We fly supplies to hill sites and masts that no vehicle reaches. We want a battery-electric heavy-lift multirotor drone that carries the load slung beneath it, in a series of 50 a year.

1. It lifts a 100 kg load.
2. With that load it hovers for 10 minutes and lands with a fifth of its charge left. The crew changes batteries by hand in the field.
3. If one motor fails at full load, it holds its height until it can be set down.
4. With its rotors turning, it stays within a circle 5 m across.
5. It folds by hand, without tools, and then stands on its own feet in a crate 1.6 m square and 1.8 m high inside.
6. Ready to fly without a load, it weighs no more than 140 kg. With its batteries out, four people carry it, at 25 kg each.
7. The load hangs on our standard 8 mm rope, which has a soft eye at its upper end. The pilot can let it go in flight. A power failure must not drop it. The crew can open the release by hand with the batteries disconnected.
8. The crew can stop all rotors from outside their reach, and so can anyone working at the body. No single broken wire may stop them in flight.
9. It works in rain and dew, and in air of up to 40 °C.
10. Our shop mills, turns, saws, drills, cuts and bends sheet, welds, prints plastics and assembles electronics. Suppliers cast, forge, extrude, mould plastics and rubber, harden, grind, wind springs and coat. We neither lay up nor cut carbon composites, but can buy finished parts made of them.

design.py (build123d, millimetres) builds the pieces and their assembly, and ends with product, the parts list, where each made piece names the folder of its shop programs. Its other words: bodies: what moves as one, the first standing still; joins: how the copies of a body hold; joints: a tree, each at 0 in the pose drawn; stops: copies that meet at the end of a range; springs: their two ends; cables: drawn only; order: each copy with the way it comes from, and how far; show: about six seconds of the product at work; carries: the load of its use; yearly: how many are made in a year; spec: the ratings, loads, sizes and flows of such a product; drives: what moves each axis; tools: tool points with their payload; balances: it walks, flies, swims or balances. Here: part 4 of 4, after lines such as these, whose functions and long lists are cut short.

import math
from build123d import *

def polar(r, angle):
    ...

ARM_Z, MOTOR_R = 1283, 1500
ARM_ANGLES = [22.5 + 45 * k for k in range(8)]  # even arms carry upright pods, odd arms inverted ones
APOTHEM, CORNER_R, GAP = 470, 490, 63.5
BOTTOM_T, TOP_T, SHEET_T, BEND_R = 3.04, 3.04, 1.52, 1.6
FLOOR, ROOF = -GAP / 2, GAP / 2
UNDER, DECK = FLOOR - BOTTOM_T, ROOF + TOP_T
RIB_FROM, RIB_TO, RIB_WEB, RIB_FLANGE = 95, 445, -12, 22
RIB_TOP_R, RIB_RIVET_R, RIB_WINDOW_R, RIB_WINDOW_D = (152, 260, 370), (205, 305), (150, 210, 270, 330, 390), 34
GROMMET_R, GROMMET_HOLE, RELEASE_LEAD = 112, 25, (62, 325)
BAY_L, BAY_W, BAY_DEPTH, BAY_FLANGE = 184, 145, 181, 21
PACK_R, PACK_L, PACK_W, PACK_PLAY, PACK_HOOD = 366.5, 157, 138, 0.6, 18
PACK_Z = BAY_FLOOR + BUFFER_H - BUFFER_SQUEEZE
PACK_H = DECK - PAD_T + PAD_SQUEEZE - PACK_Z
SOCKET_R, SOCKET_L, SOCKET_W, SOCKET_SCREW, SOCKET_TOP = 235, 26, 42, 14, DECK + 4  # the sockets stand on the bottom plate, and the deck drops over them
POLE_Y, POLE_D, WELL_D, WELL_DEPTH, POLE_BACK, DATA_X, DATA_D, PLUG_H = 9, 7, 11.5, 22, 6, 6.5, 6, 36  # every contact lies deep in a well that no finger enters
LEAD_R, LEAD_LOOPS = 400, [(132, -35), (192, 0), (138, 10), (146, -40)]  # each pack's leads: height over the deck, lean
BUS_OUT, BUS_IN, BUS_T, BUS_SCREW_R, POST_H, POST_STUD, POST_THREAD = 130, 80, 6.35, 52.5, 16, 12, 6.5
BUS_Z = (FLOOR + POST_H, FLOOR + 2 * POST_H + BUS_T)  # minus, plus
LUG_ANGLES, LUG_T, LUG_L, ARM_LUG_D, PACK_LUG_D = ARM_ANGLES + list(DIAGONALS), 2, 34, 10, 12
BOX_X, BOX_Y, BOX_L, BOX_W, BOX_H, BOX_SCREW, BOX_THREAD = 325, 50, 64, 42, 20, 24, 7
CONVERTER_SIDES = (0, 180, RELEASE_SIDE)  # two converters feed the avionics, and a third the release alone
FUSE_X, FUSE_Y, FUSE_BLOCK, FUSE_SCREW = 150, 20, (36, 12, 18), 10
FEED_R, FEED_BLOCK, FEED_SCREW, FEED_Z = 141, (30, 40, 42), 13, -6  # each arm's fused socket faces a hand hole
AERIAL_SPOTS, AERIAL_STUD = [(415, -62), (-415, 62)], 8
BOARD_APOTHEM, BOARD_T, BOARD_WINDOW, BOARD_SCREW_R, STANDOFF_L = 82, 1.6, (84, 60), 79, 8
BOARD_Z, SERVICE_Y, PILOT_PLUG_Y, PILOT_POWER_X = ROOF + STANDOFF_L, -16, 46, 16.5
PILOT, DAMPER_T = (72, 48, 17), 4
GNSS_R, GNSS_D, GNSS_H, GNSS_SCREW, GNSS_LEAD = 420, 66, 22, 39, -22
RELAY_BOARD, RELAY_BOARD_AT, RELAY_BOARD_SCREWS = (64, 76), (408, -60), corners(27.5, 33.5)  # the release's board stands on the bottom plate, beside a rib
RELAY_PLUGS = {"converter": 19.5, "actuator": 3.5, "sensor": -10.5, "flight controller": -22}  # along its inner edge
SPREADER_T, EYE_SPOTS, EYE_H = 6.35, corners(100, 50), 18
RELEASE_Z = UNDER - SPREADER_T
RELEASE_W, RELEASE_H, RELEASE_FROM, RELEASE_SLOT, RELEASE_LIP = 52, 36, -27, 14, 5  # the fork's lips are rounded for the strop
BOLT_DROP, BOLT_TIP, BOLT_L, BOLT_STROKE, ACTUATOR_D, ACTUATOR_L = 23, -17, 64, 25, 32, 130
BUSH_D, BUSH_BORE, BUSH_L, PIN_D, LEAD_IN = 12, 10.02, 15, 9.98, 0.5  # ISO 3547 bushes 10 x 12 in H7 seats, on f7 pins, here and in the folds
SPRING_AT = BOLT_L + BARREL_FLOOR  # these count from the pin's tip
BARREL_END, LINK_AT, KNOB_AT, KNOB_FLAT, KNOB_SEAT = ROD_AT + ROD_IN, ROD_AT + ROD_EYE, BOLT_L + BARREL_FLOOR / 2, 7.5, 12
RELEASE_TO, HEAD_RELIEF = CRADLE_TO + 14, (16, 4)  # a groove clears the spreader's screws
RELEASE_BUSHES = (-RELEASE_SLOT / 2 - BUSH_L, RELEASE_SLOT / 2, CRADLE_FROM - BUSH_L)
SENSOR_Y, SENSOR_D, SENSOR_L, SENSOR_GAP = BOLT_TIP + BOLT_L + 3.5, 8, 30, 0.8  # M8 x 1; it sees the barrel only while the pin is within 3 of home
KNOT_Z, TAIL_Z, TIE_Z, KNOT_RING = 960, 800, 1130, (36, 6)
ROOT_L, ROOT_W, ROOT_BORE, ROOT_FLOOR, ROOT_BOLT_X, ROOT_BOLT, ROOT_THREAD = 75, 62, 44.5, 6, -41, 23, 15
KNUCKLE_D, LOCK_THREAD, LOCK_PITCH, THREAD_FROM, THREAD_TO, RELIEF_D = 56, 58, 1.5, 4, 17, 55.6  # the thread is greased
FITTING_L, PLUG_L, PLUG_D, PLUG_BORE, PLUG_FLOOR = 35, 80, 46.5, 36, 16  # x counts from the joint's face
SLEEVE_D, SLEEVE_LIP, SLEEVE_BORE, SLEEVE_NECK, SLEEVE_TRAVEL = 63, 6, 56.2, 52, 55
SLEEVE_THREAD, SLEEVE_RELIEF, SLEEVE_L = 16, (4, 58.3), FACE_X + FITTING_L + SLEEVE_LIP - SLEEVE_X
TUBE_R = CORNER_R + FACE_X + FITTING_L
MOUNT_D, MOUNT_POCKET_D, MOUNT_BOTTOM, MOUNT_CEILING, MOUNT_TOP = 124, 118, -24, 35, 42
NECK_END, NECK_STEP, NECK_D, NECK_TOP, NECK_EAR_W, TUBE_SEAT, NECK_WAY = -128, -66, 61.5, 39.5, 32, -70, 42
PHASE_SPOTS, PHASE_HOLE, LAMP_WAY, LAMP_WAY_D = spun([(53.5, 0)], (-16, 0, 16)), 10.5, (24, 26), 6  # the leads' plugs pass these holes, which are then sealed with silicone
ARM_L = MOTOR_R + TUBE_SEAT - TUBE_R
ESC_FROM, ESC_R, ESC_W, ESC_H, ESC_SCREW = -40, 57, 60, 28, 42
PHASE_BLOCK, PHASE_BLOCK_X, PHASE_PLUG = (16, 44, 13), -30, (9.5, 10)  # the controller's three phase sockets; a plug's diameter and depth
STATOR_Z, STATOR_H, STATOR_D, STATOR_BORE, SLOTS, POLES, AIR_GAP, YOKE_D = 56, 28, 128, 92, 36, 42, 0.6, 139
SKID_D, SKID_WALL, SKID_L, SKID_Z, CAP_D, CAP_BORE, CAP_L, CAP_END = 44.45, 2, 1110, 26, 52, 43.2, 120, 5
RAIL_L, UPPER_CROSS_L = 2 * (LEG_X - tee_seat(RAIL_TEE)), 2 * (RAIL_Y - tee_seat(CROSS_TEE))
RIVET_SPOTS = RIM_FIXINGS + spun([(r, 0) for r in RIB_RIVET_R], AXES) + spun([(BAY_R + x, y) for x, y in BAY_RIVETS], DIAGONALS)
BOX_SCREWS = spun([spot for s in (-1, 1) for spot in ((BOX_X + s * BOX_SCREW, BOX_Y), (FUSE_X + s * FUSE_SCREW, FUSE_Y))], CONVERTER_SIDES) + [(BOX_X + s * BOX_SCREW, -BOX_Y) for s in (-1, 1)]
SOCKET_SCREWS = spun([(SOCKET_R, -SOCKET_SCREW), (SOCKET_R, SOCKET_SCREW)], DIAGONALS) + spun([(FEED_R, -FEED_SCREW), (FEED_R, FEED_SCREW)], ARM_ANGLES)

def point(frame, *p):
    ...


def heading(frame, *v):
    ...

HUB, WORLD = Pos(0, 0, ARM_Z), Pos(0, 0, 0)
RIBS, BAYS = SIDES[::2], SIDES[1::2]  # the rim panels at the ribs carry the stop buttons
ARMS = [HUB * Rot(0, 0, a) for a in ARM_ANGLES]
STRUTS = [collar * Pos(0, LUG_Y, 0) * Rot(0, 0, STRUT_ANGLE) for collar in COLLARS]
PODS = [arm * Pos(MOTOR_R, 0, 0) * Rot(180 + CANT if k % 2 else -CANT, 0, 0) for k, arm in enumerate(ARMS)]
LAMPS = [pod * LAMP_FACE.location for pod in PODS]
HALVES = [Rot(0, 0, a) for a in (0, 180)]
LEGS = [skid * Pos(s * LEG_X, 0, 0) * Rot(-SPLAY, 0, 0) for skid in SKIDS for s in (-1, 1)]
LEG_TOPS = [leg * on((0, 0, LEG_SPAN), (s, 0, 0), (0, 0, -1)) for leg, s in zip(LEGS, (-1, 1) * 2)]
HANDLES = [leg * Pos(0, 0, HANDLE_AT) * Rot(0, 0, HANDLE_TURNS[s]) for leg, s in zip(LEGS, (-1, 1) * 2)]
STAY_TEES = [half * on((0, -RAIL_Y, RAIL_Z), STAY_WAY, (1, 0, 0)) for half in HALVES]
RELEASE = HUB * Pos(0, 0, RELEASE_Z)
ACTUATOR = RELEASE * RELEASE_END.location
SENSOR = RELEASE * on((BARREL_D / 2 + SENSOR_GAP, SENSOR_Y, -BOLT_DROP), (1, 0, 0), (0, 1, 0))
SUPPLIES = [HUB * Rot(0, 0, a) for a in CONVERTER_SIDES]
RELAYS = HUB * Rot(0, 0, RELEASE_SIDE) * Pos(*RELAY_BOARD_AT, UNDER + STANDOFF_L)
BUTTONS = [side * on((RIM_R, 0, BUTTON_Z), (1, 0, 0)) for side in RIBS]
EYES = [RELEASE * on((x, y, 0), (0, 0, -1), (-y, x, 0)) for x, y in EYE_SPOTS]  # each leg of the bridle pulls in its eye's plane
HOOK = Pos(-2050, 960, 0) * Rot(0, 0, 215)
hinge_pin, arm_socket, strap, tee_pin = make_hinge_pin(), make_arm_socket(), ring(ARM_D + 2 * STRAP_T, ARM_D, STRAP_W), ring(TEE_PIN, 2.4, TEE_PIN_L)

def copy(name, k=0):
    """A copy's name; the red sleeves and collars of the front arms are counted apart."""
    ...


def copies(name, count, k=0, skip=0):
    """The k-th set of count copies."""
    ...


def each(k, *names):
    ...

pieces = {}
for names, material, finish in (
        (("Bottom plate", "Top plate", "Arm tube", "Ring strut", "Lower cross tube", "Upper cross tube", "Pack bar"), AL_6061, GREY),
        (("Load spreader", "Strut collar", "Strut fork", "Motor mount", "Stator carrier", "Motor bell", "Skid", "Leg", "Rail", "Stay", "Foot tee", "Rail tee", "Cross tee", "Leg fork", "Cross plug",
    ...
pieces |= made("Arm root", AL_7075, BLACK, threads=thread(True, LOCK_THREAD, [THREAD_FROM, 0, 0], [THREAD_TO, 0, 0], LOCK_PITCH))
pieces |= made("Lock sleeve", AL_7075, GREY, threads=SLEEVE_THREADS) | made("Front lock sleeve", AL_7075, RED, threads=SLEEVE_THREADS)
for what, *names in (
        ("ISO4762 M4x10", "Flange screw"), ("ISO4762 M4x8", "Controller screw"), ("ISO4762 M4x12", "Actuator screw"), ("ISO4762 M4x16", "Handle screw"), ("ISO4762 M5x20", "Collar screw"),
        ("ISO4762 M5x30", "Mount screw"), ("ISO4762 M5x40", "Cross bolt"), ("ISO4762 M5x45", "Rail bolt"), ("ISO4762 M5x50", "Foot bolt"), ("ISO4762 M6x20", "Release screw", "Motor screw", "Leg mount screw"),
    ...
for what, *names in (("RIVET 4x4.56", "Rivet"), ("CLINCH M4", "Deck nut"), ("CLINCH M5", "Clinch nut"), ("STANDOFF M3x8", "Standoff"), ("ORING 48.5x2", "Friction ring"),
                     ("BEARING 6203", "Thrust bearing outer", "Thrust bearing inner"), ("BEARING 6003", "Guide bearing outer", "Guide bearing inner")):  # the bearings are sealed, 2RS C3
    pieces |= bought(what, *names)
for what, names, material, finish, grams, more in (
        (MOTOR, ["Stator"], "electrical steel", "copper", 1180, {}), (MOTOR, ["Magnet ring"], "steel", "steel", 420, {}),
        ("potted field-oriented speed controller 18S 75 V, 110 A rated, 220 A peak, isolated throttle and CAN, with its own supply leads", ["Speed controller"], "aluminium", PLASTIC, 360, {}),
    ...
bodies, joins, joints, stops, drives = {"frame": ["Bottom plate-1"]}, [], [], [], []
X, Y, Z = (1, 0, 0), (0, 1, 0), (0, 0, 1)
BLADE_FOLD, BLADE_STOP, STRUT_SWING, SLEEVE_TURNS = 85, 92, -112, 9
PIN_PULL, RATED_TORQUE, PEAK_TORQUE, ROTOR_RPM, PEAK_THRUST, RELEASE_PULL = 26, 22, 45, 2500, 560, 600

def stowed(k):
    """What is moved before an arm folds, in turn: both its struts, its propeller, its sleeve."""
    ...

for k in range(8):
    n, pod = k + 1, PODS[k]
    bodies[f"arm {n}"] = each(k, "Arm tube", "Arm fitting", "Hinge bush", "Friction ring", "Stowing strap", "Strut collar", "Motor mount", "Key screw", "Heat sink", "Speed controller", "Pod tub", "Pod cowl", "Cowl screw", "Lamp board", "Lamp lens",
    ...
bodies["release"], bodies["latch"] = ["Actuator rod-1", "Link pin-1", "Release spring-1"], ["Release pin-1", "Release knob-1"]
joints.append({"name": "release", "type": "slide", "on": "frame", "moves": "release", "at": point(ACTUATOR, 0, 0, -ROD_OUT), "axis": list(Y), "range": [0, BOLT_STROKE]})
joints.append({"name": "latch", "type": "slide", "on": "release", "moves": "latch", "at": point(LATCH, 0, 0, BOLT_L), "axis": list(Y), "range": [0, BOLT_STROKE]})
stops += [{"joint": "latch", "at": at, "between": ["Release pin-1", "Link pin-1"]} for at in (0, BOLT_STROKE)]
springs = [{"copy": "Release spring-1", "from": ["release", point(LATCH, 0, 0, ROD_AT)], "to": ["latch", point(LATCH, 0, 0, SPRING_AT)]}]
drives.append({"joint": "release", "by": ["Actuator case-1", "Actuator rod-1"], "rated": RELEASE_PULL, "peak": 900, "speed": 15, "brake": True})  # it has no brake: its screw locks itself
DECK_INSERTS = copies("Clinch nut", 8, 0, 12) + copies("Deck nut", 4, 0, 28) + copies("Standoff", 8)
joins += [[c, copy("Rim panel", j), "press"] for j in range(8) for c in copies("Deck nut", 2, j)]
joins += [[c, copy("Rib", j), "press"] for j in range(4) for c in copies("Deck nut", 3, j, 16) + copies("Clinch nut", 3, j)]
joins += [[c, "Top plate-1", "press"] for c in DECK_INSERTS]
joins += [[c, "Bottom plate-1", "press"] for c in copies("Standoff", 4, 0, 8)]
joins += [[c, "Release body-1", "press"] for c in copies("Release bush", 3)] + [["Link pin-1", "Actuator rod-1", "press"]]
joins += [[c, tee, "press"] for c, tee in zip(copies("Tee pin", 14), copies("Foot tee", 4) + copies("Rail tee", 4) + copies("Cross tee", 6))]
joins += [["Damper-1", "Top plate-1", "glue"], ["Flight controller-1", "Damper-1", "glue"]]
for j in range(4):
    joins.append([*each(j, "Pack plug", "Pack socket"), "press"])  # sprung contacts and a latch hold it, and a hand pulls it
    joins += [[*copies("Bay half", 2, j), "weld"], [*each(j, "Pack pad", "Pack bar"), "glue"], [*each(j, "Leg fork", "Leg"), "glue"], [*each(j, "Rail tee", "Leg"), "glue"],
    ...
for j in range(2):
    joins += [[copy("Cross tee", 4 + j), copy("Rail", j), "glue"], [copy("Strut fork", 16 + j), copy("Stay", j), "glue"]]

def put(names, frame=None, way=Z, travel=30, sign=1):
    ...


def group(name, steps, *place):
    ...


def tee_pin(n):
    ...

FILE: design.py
def side_frame(j):
    half, steps, legs = HALVES[j], [put(copy("Rail", j))], (2 * j, 2 * j + 1)
    steps += [put(copy("Cross tee", 4 + j), half, X, RAIL_L / 2 + 20), tee_pin(12 + j)]
    foot = [put(copy("Skid", j))]
    for m, s in zip(legs, (-1, 1)):
        steps += [put(copy("Cross tee", m), half, X, 220, s), tee_pin(8 + m)]
        leg = [put(copy("Leg", m)), put(copy("Rail tee", m), LEGS[m], Z, 400), tee_pin(4 + m), put(copy("Leg fork", m), LEGS[m], Z, 50)]
        leg += group(f"handle {m + 1}", [put(copy("Handle", m)), put(copies("Handle collar", 2, m), HANDLES[m], X, 10, -1)], LEGS[m], Z, 420, -1) + [put(copies("Handle screw", 2, m), HANDLES[m], Y, 20, -1)]
        steps += group(f"leg {m + 1}", leg, half, X, 40, s) + [put(copy("Rail bolt", m), LEGS[m], Z, 50), put(copy("Tee nut", 4 + m), LEGS[m], Z, 12, -1)]
        foot += [put(copy("Foot tee", m), half, X, 170, s), tee_pin(m), put(copy("Skid cap", m), half, X, CAP_L, s)]
    steps += group(f"skid {j + 1}", foot, LEGS[2 * j], Z, 50, -1) + [put(copies("Foot bolt", 2, j), half, X, 55), put(copies("Tee nut", 2, j), half, X, 12, -1)]
    return steps + [put(copy("Stay", j), STAY_TEES[j]), put(copy("Cross bolt", 4 + j), half, X, 45), put(copy("Tee nut", 12 + j), half, X, 12, -1), put(copy("Strut fork", 16 + j), STAY_TEES[j], Z, 35)]


def landing_gear():
    steps = group("near side", side_frame(0)) + [put(copies("Upper cross tube", 2), WORLD, Y)]
    for i in range(2):
        steps += group(f"lower cross {i + 1}", [put(copy("Lower cross tube", i)), put(copy("Cross plug", i), WORLD, Y, 25, -1), put(copy("Cross plug", 3 - i), WORLD, Y, 25)], WORLD, Y, 50)
    steps += group("far side", side_frame(1), WORLD, Y, 50)
    for j, half in enumerate(HALVES):
        steps += [put(copies("Skid screw", 2, j), half, Y, 20, -1), put(copies("Cross bolt", 2, j), half, X, 45), put(copies("Tee nut", 2, j, 8), half, X, 12, -1)]
    return steps


def arm_steps(k):
    arm, pod, n = ARMS[k], PODS[k], k + 1
    linings = [put(copy("Brake lining", 2 * k + i), arm, Y, 30, 2 * i - 1) for i in range(2)]
    steps = [put(copy("Brake plate", k), arm, X, 30)]  # paste holds it in the slot until the pin is in
    steps += group(f"boom {n}", [put(copy("Arm fitting", k)), put(copy("Hinge bush", k), arm, Y, 30), *linings, put(copy("Friction ring", k), arm, X, PLUG_L + 15), put(copy("Arm tube", k), arm, X, PLUG_L + 5)], arm, X, 60)
    steps += [put(copy("Hinge pin", k), arm, Y, 50, -1), put(copy("Hinge washer", k), arm, Y, 20), put(copy("Hinge screw", k), arm, Y, 25), put(copy("Lock sleeve", k), arm, X, ARM_L + SLEEVE_L + FITTING_L)]
    steps += [put(copy("Tube screw", 2 * k + i), arm, Y, 12, 2 * i - 1) for i in range(2)]
    steps += [put(copy("Strut collar", k), arm, X, 640), put(copies("Collar screw", 2, k), arm, Y, 25, -1), put(copy("Motor mount", k), arm, X, 65), put(copy("Key screw", k), pod, Y, 12),
              put(copies("Mount screw", 2, k), pod, Y, 35, -1), put(copy("Pod cowl", k), pod), put(copy("Cowl screw", k), pod, Z, 40),
              put(copy("Lamp board", k), LAMPS[k], Z, 8), put(copy("Lamp lens", k), LAMPS[k], Z, 8), put(copies("Lens screw", 2, k), LAMPS[k], Z, 16)]
    motor = [put(copy("Stator carrier", k)), put(copy("Stator", k), pod, Z, 40), put(copy("Wave spring", k), pod, Z, 50, -1), put(each(k, "Guide bearing outer", "Guide bearing inner"), pod, Z, 50, -1), put(copy("Bearing spacer", k), pod, Z, 40, -1),
             put(each(k, "Thrust bearing outer", "Thrust bearing inner"), pod, Z, 15, -1)]
    motor += group(f"rotor {n}", [put(copy("Motor bell", k)), put(copy("Magnet ring", k), pod, Z, 40, -1), put(copy("Motor shaft", k), pod, Z, 105, -1)], pod, Z, 65)
    steps += group(f"motor {n}", motor + [put(copy("Shaft nut", k), pod, Z, 12, -1)], pod, Z, 20) + [put(copies("Motor screw", 4, k), pod, Z, 85, -1)]
    steps += group(f"controller {n}", [put(copy("Heat sink", k)), put(copy("Speed controller", k), pod, Z, 10), put(copies("Controller screw", 2, k), pod, Z, 40)], pod, Z, 50, -1)
    steps += [put(copies("Lid screw", 2, k), pod, Z, 20, -1), put(copy("Stowing strap", k)) | {"in_place": "wound"}]
    return steps + [put(copy("Pod tub", k), pod, Z, 65, -1), put(copies("Tub bush", 4, k), pod, Z, 10, -1), put(copies("Tub screw", 4, k), pod, Z, 25, -1)]


def hub_steps():
    below, steps = (WORLD, Z, 25, -1), [put("Bottom plate-1"), put(copies("Standoff", 4, 0, 8), WORLD, Z, 12, -1)]
    for j in range(4):
        steps += group(f"rib {j + 1}", [put(copy("Rib", j)), put(copies("Deck nut", 3, j, 16), WORLD, Z, 5, -1), put(copies("Clinch nut", 3, j), WORLD, Z, 5)], WORLD)
    for j in range(8):
        button = [] if j % 2 else [put(copy("Stop button", j // 2), BUTTONS[j // 2], Z, 25), put(copy("Button nut", j // 2), BUTTONS[j // 2], Z, 22, -1)]
        steps += group(f"panel {j + 1}", [put(copy("Rim panel", j)), put(copies("Deck nut", 2, j), WORLD, Z, 5, -1), *button], WORLD)
    for j in range(4):
        steps += group(f"bay {j + 1}", [put(copy("Bay half", 2 * j)), put(copy("Bay half", 2 * j + 1), WORLD, Z, BAY_DEPTH + 5), put(copies("Pack buffer", 6, j), WORLD, Z, BAY_DEPTH + 5)], *below)
    steps += [put(copies("Rivet", len(RIVET_SPOTS)), *below), put(copies("Rib screw", 4), *below), put(copies("Lower post", 4), WORLD), put(copies("Lower post screw", 4), *below),
              put("Load spreader-1", *below), put(copies("Pillar", 12), WORLD), put(copies("Spreader screw", 8) + copies("Pillar screw", 8, 0, 12), *below), put(copy("Grommet", 8), WORLD, Z, 8),
              put(copies("Eye bolt", 4), *below), put(copies("Eye nut", 4), WORLD)]
    steps += [put(copies("Converter", 3) + ["Radio-1", "Release board-1"] + copies("Fuse holder", 3) + copies("Pack socket", 4) + copies("Arm socket", 8), WORLD), put(copies("Board screw", 4, 0, 8), WORLD),
              put(copies("Unit screw", len(BOX_SCREWS + SOCKET_SCREWS)), *below), put(copies("Aerial", 2), *below), put(copies("Aerial nut", 2), WORLD)]
    release = [put("Release body-1")] + [put(copy("Release bush", i), WORLD, Y, RELEASE_BUSHES[i] + BUSH_L - RELEASE_FROM + 5, -1) for i in (2, 1, 0)]
    release += group("actuator", [put(["Actuator case-1", "Actuator rod-1"]), put("Release spring-1", WORLD, Y, 10, -1), put("Release pin-1", WORLD, Y, BARREL_END - SPRING_AT + 5, -1), put("Link pin-1", *below)],
                     WORLD, Y, RELEASE_TO - BOLT_TIP + 5)
    release += [put(copies("Actuator screw", 2), WORLD, Y, 15), put("Release knob-1", *below), put("Pin sensor-1", WORLD, X, 20), put("Sensor nut-1", WORLD, X, 20)]
    steps += group("release", release, *below) + [put(copies("Release screw", 4), WORLD), put(copies("Arm root", 8), WORLD, Z, 70)]
    steps += [put(copies("Bottom screw", 16), *below), put(copies("Left leg mount", 2) + copies("Right leg mount", 2), *below), put(copies("Leg mount screw", 16), *below),
              put(copies("Stay mount", 2), *below), put(copies("Stay screw", 4), *below)]
    for i, fixing in enumerate(("Upper post", "Upper post screw")):
        steps += [put(names, WORLD) for names in (copy("Bus ring", i), copies(fixing, 4), copies("Arm lug", 8, i) + copies("Pack lug", 4, i), copies("Lug screw", 8, i) + copies("Lug screw", 4, i, 16))]
    steps += group("deck", [put("Top plate-1"), put(DECK_INSERTS, WORLD, Z, 12, -1), put(copies("Grommet", 8), WORLD, Z, 8)], WORLD)
    return steps + [put(copies("Top screw", 32) + copies("Pillar screw", 12), WORLD, Z, 20), put(copies("Deck screw", 24), WORLD, Z, 12)]


order = landing_gear() + group("hub", hub_steps(), WORLD, Z, 50)
for j, half in enumerate(HALVES):
    order += [put(copy(name, m), LEG_TOPS[m], Z, travel, sign) for m in (2 * j, 2 * j + 1) for name, travel, sign in (("Leg bolt", 50, 1), ("Leg nut", 12, -1))]
    order += [put(copy("Fork bolt", 8 + j), half, X), put(copy("Fork nut", 8 + j), half, X, 12, -1)]
for k in (0, 4, 2, 6, 1, 5, 3, 7):  # opposite arms in turn go onto the closed hub; once an arm's leads are through its knuckle, their contacts snap into the plug at the hand hole
    away = point(Rot(0, 0, 90 * round(ARM_ANGLES[k] / 90)), APOTHEM, 0, 0)
    order += arm_steps(k) + [put(copy("Arm plug", k)) | {"path": [point(Rot(0, 0, ARM_ANGLES[k]), 36, 0, 0), [0, 0, -260], away]}]
order += [put(names, WORLD, Z, travel) for names, travel in (
    (copies("Satellite antenna", 2), 55), (copies("Flange screw", 4), 25), ("Damper-1", 10), ("Flight controller-1", 10),
    ("Hub board-1", 25), (copies("Board screw", 8), 20), ("Avionics cover-1", 30), (copies("Cover screw", 4), 30))]
for k in range(8):  # the collars slide along their arms until the ring's pins go in freely, and are then drawn tight
    strut_steps = [put(copy("Ring strut", k))] + [put(copy("Strut fork", 2 * k + i), STRUTS[k], X, 35, 2 * i - 1) for i in range(2)]
    order += group(f"strut {k + 1}", strut_steps, STRUTS[k], Y, 60, -1) + [put(each(k, "Fork bolt", "Strut pin"), WORLD), put(copy("Fork nut", k), WORLD, Z, 12, -1)]
    pod, washers = PODS[k], copies("Blade washer", 4, k)
    prop_steps = [put(copy("Propeller hub", k)), put(copies("Blade bolt", 2, k), pod, Z, 45, -1), put(washers[::2], pod, Z, 40), put(copies("Blade", 2, k), pod, Z, 40), put(washers[1::2], pod, Z, 25),
                  put(copy("Blade clamp", k), pod, Z, 25), put(copies("Nut washer", 2, k), pod, Z, 15), put(copies("Blade nut", 2, k), pod, Z, 15)]
    order += group(f"propeller {k + 1}", prop_steps, pod, Z, 50) + [put(copies("Propeller screw", 4, k) + each(k, "Propeller nut"), pod, Z, 45)]
order += [put(copies("Blanking plug", 8), WORLD, Z, 8, -1), put(copies("Pack", 4), WORLD, Z, 260)]
for j in range(4):
    order += group(f"pack bar {j + 1}", [put(copy("Pack bar", j)), put(copy("Pack pad", j), WORLD, Z, 8, -1)], WORLD)
order += [put(copies("Thumb screw", 8), WORLD), put(copies("Pack plug", 4), WORLD), put(["Bridle ring-1", "Load hook-1"], WORLD)]

# Rails, and what hangs on them:
#   66.6 V (54 to 75.6): four packs in parallel, each 375 A peak, through its own fuse and main switch, 25 mm2 leads and a shrouded plug to the two bus rings; 430 A in all in loaded hover.
#     A pack's switch closes only while its plug is home, so a pulled plug is dead. The frame touches neither pole.
#     Rotors 1 to 8: a 150 A fuse in each arm's socket, and two 16 mm2 wires inside the arm (54 A in hover, 176 A for seconds) to a 110 A controller in the pod; three 16 mm2 phase leads. No brake or encoder.
#   12 V, 8 A, for the avionics: two converters, each behind a 5 A fuse beside the bus rings, joined by diodes on the hub board; 2 A with everything running. No lead of this rail leaves the hub or the arms.
#     Lamps 1 to 8: 0.1 A each, by a resettable fuse, the arm's five-core cable (12 V, ground, throttle, CAN pair) and the lamp lead. Radio: 0.5 A, by a resettable fuse and its own lead.
#   5 V, twice 2 A: two step-down converters, each with its own resettable fuse, and its own lead with doubled contacts to one of the flight controller's two inlets; 1.2 A with both satellite antennas.
#   12 V, 8 A, for the release alone: a third isolated converter behind its own 5 A fuse, to the release board. Optocouplers carry its signals, so it shares no copper with the avionics.
#     Actuator: 3 A, 4.5 A peak, through an arming relay and a reversing relay in series, each on its own line from the flight controller. The arming relay breaks both poles, so the lead is dead in flight,
#     and the board drops it after about 7 s, which ends a stall. Pin sensor: 10 mA, by a resettable fuse and its own lead; without its signal the flight controller won't take off, and tells the pilot.
# Signals: the radio has a serial lead of its own to the flight controller, and the eight throttle lines run straight from there to the arms, each pulled low. Two CAN buses carry reports and no orders:
#   one from the controllers, one from the packs. Each is ended at both ends on the hub board and runs at 250 kbit/s, which allows 55 m of stubs; the arms have 11.4.
# Stopping: the four buttons on the rim, and the radio's stop relay, which the guarded switch on the transmitter works from outside the discs, each have a normally closed and a normally open contact.
#   The five closed ones lie in series, the five open ones in parallel. When that loop opens and one of these closes, two transistors in series on the hub board pull down a wire to each pack, and its main switch opens:
#   no software takes part, and no pack stays on while a button is latched. Unlatching it starts nothing. One broken or shorted core stops nothing in flight, but it shows: the flight controller reads
#   220 ohms soldered in series with each closed contact and 330k across each open one, 1100 ohms and 66k in all, and takes anything outside 990 to 1210 ohms and 59k to 74k for a fault; each pack reads a resistor at the end of its wire; and any fault bars arming. The load is rigged with the packs off, by the release's knob.
# Small leads end in keyed plugs at controllers, boards and units, and all wear braided sleeves where they pass metal edges; they are drawn as bare cables
cables = []
RED_WIRE, BLACK_WIRE, GREY_WIRE, ROPE = "#d2281e rubber", "black rubber", "grey rubber", "#d9d2bd plastic"
BACK, SINKING = (-1, 0, 0), (0, 0, -1)


def via(frame, p, way, body="frame"):
    return [body, point(frame, *p), heading(frame, *way)]


def cable(d, finish, *through):
    cables.append({"d": d, "finish": finish, "through": list(through)})


LUG_END = BUS_SCREW_R + LUG_L
ARM_LUG_Z, PACK_LUG_Z = ([z + BUS_T + d / 2 for z in BUS_Z] for d in (ARM_LUG_D, PACK_LUG_D))
PLUG_Z = BOARD_Z + BOARD_T + 3.5
PHASE_Z, PHASE_END = MOUNT_BOTTOM + ESC_H + PHASE_BLOCK[2] / 2, PHASE_BLOCK_X + PHASE_BLOCK[0] / 2 - PHASE_PLUG[1]
for k, arm in enumerate(ARMS):
    body, pod, side = f"arm {k + 1}", PODS[k], 1 if k % 2 else -1  # the slack bows away from the battery bay
    starts = []
    for finish, z, y in zip((BLACK_WIRE, RED_WIRE), ARM_LUG_Z, (-POLE_Y, POLE_Y)):
        cable(8, finish, via(arm, (LUG_END, 0, z), X), via(arm, (FEED_R - FEED_BLOCK[0] / 2, 0, min(z, 4)), X))
        starts.append([via(arm, (FEED_R + FEED_BLOCK[0] / 2 + PLUG_H, y, FEED_Z), X)])
    starts.append([via(arm, (BOARD_APOTHEM, 0, PLUG_Z), X), via(arm, (GROMMET_R, 0, ROOF + TOP_T / 2), (1, 0, -0.9)), via(arm, (GROMMET_R + 30, 0, 23), X), via(arm, (200, 0, 22), X)])
    # These are the controller's own leads: they slide in the arm when it folds, and when the lid is drawn out of its box
    for start, (d, finish, y, z, bow) in zip(starts, ((8, BLACK_WIRE, -4.4, 9, -3), (8, RED_WIRE, 4.4, 9, 9), (4, GREY_WIRE, 0, 15.5, 22))):
        end = z - 9 + 7 * side
        cable(d, finish, *start, via(arm, (303, side * 66 + y, bow), X), via(arm, (CORNER_R - ROOT_L, y, z), X), via(arm, (CORNER_R, y, z), X),
              via(arm, (TUBE_R, y, z), X, body), via(arm, (TUBE_R + 120, y, z), X, body), via(arm, (MOTOR_R + NECK_END, y, end), X, body), via(arm, (MOTOR_R + ESC_FROM, y, end), X, body))
    for x, y in PHASE_SPOTS:  # long enough to hang 40 out of the open box, where they are plugged in
        cable(7, BLACK_WIRE, via(pod, (x, y, STATOR_Z - 5), SINKING, body), via(pod, (x, y, MOUNT_CEILING), SINKING, body),
              via(pod, (x - MOUNT_CEILING + PHASE_Z, y, PHASE_Z), BACK, body), via(pod, (PHASE_END, y, PHASE_Z), BACK, body))
    for s, finish in ((-1, RED_WIRE), (1, BLACK_WIRE)):  # the lamp's leads
        y, z = LAMP_WAY[0] + 0.8 * s, LAMP_WAY[1]
        cable(1.4, finish, via(pod, (-5, y, MOUNT_BOTTOM + ESC_H), Z, body), via(pod, (-22, y, z - 4), (-1, 0, 0.2), body), via(pod, (-44, y, z), BACK, body), via(pod, (-72, y, z), BACK, body), via(pod, (-96, y - 3, 42), (-0.6, -0.3, 0.75), body),
              via(LAMPS[k], (-1.8 * s, -1.5, -12), Z, body), via(LAMPS[k], (-1.8 * s, -1.5, 0), Z, body))


def through_deck(k, y):
    """Inward and up through an arm's grommet, beside its signal cable."""
    return [via(ARMS[k], (GROMMET_R + 30, y, 23), BACK), via(ARMS[k], (GROMMET_R, y, ROOF + TOP_T / 2), (-1, 0, 0.9))]


def to_board(k, side=1):
    return through_deck(k, -5.5 * side) + [via(ARMS[k], (BOARD_APOTHEM, SERVICE_Y * side, PLUG_Z), BACK)]


def to_pilot(k, frame, p):
    return through_deck(k, 5.5) + [via(ARMS[k], (BOARD_APOTHEM - 4, 10, PLUG_Z + 10), BACK), via(frame, p, BACK)]


for j, side in enumerate(BAYS):
    (rise, lean), half = LEAD_LOOPS[j], (LEAD_R - SOCKET_R) / 2
    for d, y, finish in ((10, -POLE_Y, BLACK_WIRE), (10, POLE_Y, RED_WIRE), (4, 0, BLACK_WIRE)):
        cable(d, finish, via(side, (LEAD_R, y, PACK_Z + PACK_H + PACK_HOOD), Z), via(side, (SOCKET_R + half, y + lean, DECK + rise), BACK), via(side, (SOCKET_R, y, SOCKET_TOP + PLUG_H), SINKING))
    for y, finish, z in zip((-POLE_Y, POLE_Y), (BLACK_WIRE, RED_WIRE), PACK_LUG_Z):
        cable(10, finish, via(side, (SOCKET_R - SOCKET_L / 2, y, z), BACK), via(side, (LUG_END, 0, z), BACK))
    cable(4, GREY_WIRE, via(side, (SOCKET_R - SOCKET_L / 2, 17, 27), (-1, 0.3, 0)), *to_board(2 * j + 1))  # the pack's data
PILOT_Z = DECK + DAMPER_T + PILOT[2] - 4
BOX_NOSE, BOX_Z = BOX_X - BOX_L / 2, FLOOR + 12
for side, angle in zip(SUPPLIES, CONVERTER_SIDES):
    minus, plus = (via(ARMS[angle // 45], (LUG_END, -3, z), (1, -0.5, -0.3)) for z in ARM_LUG_Z)  # crimped in with an arm's wires
    cable(3, BLACK_WIRE, minus, via(side, (FUSE_X - 12, FUSE_Y - 12, BOX_Z), X), via(side, (FUSE_X + 30, FUSE_Y - 12, BOX_Z), X), via(side, (BOX_NOSE, BOX_Y - 13, BOX_Z), X))
    cable(3, RED_WIRE, plus, via(side, (FUSE_X - FUSE_BLOCK[0] / 2, FUSE_Y, BOX_Z), X))
    cable(3, RED_WIRE, via(side, (FUSE_X + FUSE_BLOCK[0] / 2, FUSE_Y, BOX_Z), X), via(side, (BOX_NOSE, BOX_Y - 18, BOX_Z), X))
for j in (0, 2):
    side = RIBS[j]
    cable(4, GREY_WIRE, via(side, (BOX_NOSE, BOX_Y + 14, BOX_Z), BACK), *to_board(2 * j))
    cable(4, GREY_WIRE, via(RIBS[j + 1], (GNSS_R, GNSS_LEAD, DECK), SINKING), via(RIBS[j + 1], (GNSS_R - 20, GNSS_LEAD, 14), BACK), *to_pilot(2 * j + 1, RIBS[j + 1], (PILOT[1] / 2, -9, PILOT_Z)))
    cable(3, GREY_WIRE, via(side, (PILOT_POWER_X, PILOT[1] / 2, PILOT_Z - 2), Y), via(side, (PILOT_POWER_X, PILOT_PLUG_Y, PLUG_Z), Y))
for x in (0, -PILOT_POWER_X):  # throttles and the controllers' bus; the packs' bus and the stop's two readings
    cable(4, GREY_WIRE, via(HUB, (x, PILOT[1] / 2, PILOT_Z - 2), Y), via(HUB, (x, PILOT_PLUG_Y, PLUG_Z), Y))
for j in (1, 3):  # the stop buttons
    cable(4, GREY_WIRE, via(BUTTONS[j], (0, 0, -20), SINKING), via(RIBS[j], (360, 30, 5), (-1, 0.2, 0.1)), *to_board(2 * j))
cable(4, GREY_WIRE, via(BUTTONS[2], (0, 0, -20), SINKING), via(RIBS[2], (RIB_WINDOW_R[4], RIB_WEB, -4), (-1, -0.5, 0.1)), via(RIBS[2], (300, -34, 8), (-1, 0, 0.1)), *to_board(3, -1))
# The rear button is plugged into the radio, whose own lead carries both their contacts to the hub board
cable(4, GREY_WIRE, via(BUTTONS[0], (0, 0, -20), SINKING), via(RIBS[0], (RIB_WINDOW_R[4], RIB_WEB, -8), (-1, -0.8, -0.1)), via(HUB, (BOX_X + BOX_L / 2, -BOX_Y + 8, BOX_Z), BACK))
cable(4, GREY_WIRE, via(HUB, (BOX_NOSE, -BOX_Y - 14, BOX_Z), BACK), *to_board(7, -1))  # the radio's supply and stop contacts


def to_pilot_past_rib(j, reach):
    """Across a rib by its window, and up to the flight controller's side."""
    return [via(RIBS[j], (RIB_WINDOW_R[1], RIB_WEB, 4), (-0.6, 1, 0.2)), *to_pilot(2 * j, RIBS[j], reach)]


cable(3, GREY_WIRE, via(HUB, (BOX_NOSE, -BOX_Y, BOX_Z), BACK), *to_pilot_past_rib(0, (PILOT[0] / 2, 12, PILOT_Z)))  # the radio's serial lead
relay_plug = {name: (-RELAY_BOARD[0] / 2, y, BOARD_T + 2.5) for name, y in RELAY_PLUGS.items()}
cable(3, GREY_WIRE, via(RELAYS, relay_plug["flight controller"], BACK), via(RIBS[1], (300, -80, -22), (-1, 0.2, 0)), *to_pilot_past_rib(1, (PILOT[1] / 2, 26, PILOT_Z)))
cable(4, GREY_WIRE, via(RIBS[1], (BOX_NOSE, BOX_Y + 14, BOX_Z), BACK), via(RIBS[1], (RIB_WINDOW_R[2] - 4, 30, -10), (0, -1, 0.2)), via(RIBS[1], (RIB_WINDOW_R[2], RIB_WEB, -8), (0.3, -1, -0.1)),
      via(RIBS[1], (320, -36, -20), (1, -0.1, -0.1)), via(RELAYS, relay_plug["converter"], X))
# The actuator's and the sensor's leads are tied to the actuator's case
LEAD_X, LEAD_Y, LEAD_Z = *RELEASE_LEAD, RELEASE_Z - BOLT_DROP
cable(4, GREY_WIRE, via(ACTUATOR, (0, 0, ACTUATOR_L), Z), via(HUB, (LEAD_X - 30, LEAD_Y - 4, LEAD_Z), (1, 0.3, 0)), via(HUB, (LEAD_X - 4, LEAD_Y, UNDER), Z), via(HUB, (LEAD_X - 4, LEAD_Y + 20, FLOOR + 14), Y),
      via(RELAYS, relay_plug["actuator"], X))
cable(3, GREY_WIRE, via(SENSOR, (0, 0, SENSOR_L + 4), Z), via(HUB, (62, SENSOR_Y + 22, LEAD_Z), Y), via(HUB, (36, RELEASE_TO, LEAD_Z), (-0.3, 1, 0)), via(HUB, (ACTUATOR_D / 2 + 2, RELEASE_TO + 75, LEAD_Z), Y),
      via(HUB, (LEAD_X - 8, LEAD_Y - 26, LEAD_Z), (0.6, 1, 0)), via(HUB, (LEAD_X + 4, LEAD_Y, UNDER), Z), via(HUB, (LEAD_X + 6, LEAD_Y + 20, FLOOR + 14), Y), via(RELAYS, relay_plug["sensor"], X))
cable(3, BLACK_WIRE, via(HUB, (BOX_X + BOX_L / 2, -BOX_Y - 14, FLOOR + 12), X), via(HUB, (AERIAL_SPOTS[0][0] - 14, AERIAL_SPOTS[0][1], FLOOR + 20), X), via(HUB, (*AERIAL_SPOTS[0], UNDER + AERIAL_STUD), SINKING))
PAST_SOCKET = [(160, -21, 0), (120, -25.5, -0.6), (100, -35, 0)]  # place and slant
cable(3, BLACK_WIRE, via(HUB, (BOX_X - BOX_L / 2, -BOX_Y + 14, FLOOR + 12), BACK), *[via(HUB, (x, y, -24), (-1, slant, 0)) for x, y, slant in PAST_SOCKET], via(HUB, (0, 0, -21), (-1, 0.5, 0)),
      *[via(HUB, (-x, -y, -24), (-1, slant, 0)) for x, y, slant in PAST_SOCKET[::-1]], via(HUB, (AERIAL_SPOTS[1][0] + 14, AERIAL_SPOTS[1][1], FLOOR + 20), BACK), via(HUB, (*AERIAL_SPOTS[1], UNDER + AERIAL_STUD), SINKING))
# The ropes are HMPE. Four equal legs hang the ring from the eye bolts. A strop is spliced to the ring, runs down through the load rope's eye and back up through the ring, and its own eye hangs on the pin.
# So the ring is pulled down, and bridle and pin each carry half the load; the load swings freely under them. When the pin opens, the strop runs out of the rope's eye, and stays on the aircraft with the bridle.
# Splices and knots are drawn as plain rope
ties = []
for (x, y), eye in zip(EYE_SPOTS, EYES):
    start, end = Vector(point(eye, 0, 0, EYE_H + 18)), Vector(*polar(sum(KNOT_RING) / 2, math.degrees(math.atan2(y, x))), KNOT_Z + KNOT_RING[1] / 2)
    cable(6, ROPE, via(WORLD, start, end - start), via(WORLD, end, end - start))
    ties.append(start + (end - start) * ((start.Z - TIE_Z) / (start.Z - end.Z)))
cable(5, ROPE, via(WORLD, ties[0], BACK), via(WORLD, ties[1], BACK))  # a tie keeps the slack legs from twisting
cable(6, ROPE, via(RELEASE, (0, 0, -BOLT_DROP - PIN_D / 2), SINKING), via(WORLD, (0, 0, KNOT_Z), SINKING), via(WORLD, (0, 0, TAIL_Z), SINKING))
cable(6, ROPE, via(WORLD, (sum(KNOT_RING) / 2, 0, KNOT_Z - KNOT_RING[1] / 2), (-0.1, 0, -1)), via(WORLD, (3, 0, TAIL_Z), (-0.1, 0, -1)))
cable(8, ROPE, via(WORLD, (0, 0, TAIL_Z), (-0.1, 0, -1)), via(WORLD, (-165, -20, 300), (-0.2, 0, -1)), via(WORLD, (-198, -50, 72), (0.2, -0.6, -0.8)), via(WORLD, (-152, -90, 40), (1, 0.3, 0)),
      via(WORLD, (-172, -5, 48), (-0.7, 0.7, 0.1)), via(WORLD, (-258, 105, 46), (-0.7, 0.7, -0.1)), via(WORLD, (-630, 510, 5), (-0.6, 0.8, 0)), via(WORLD, (-1200, 1050, 5), (-1, 0.2, 0)),
      via(WORLD, (-1850, 1060, 5), (-1, -0.2, 0)), via(HOOK, (0, 0, 5), X))


def spin(turns):
    """Upper rotors turn clockwise from above and lower ones anticlockwise: all the same way, seen from the propeller."""
    return {f"rotor {k + 1}": stowed(k)[f"rotor {k + 1}"] - 360 * turns for k in range(8)}


def all_arms(motion="", **values):
    return {f"{joint} {n}{motion}": value for joint, value in values.items() for n in range(1, 9)}

product = {
    "name": "Heavy-lift cargo octocopter", "yearly": 50, "pieces": pieces, "bodies": bodies, "joins": joins, "joints": joints, "stops": stops, "springs": springs, "drives": drives, "cables": cables, "order": order,
    "balances": True, "tools": [{"on": "Release body-1", "at": point(RELEASE, 0, 0, -BOLT_DROP), "payload_kg": 100}],
    "show": [{"light": True, "seconds": 0.3}, {"move": spin(3), "seconds": 2, "steady": True}, {"move": spin(5) | {"release": BOLT_STROKE}, "seconds": 1.2, "steady": True},
             {"move": all_arms(pin=PIN_PULL) | {f"blade {n}{letter}": s * BLADE_FOLD for n in range(1, 9) for letter, s in zip("ab", (1, -1))}, "seconds": 0.8},
             {"move": all_arms(strut=STRUT_SWING) | all_arms(".turn", sleeve=360 * SLEEVE_TURNS) | all_arms(".slide", sleeve=LOCK_PITCH * SLEEVE_TURNS), "seconds": 0.8},
             {"move": all_arms(".slide", sleeve=SLEEVE_TRAVEL), "seconds": 0.3}, {"move": all_arms(fold=90), "seconds": 1.4}],
    "carries": [{"on": ["Release pin-1"], "newtons": 1000}, {"on": copies("Eye bolt", 4), "newtons": 1000}],  # each is rated for the whole load
    "spec": {"size": [None, None, 1450], "grams": 115000, "volts": 66.6,
             "work": [{"drive": "release", "by": "motor", "out": "release", "travel": BOLT_STROKE, "newtons": 400, "rated": RELEASE_PULL}],  # 150 N of rope on the pin, and 250 N in the bushes once its tip is free
             "loads": [{"on": "Motor mount-1", "newtons": PEAK_THRUST, "way": list(Z), "at": point(PODS[0], 0, 0, MOUNT_TOP)}]},
}
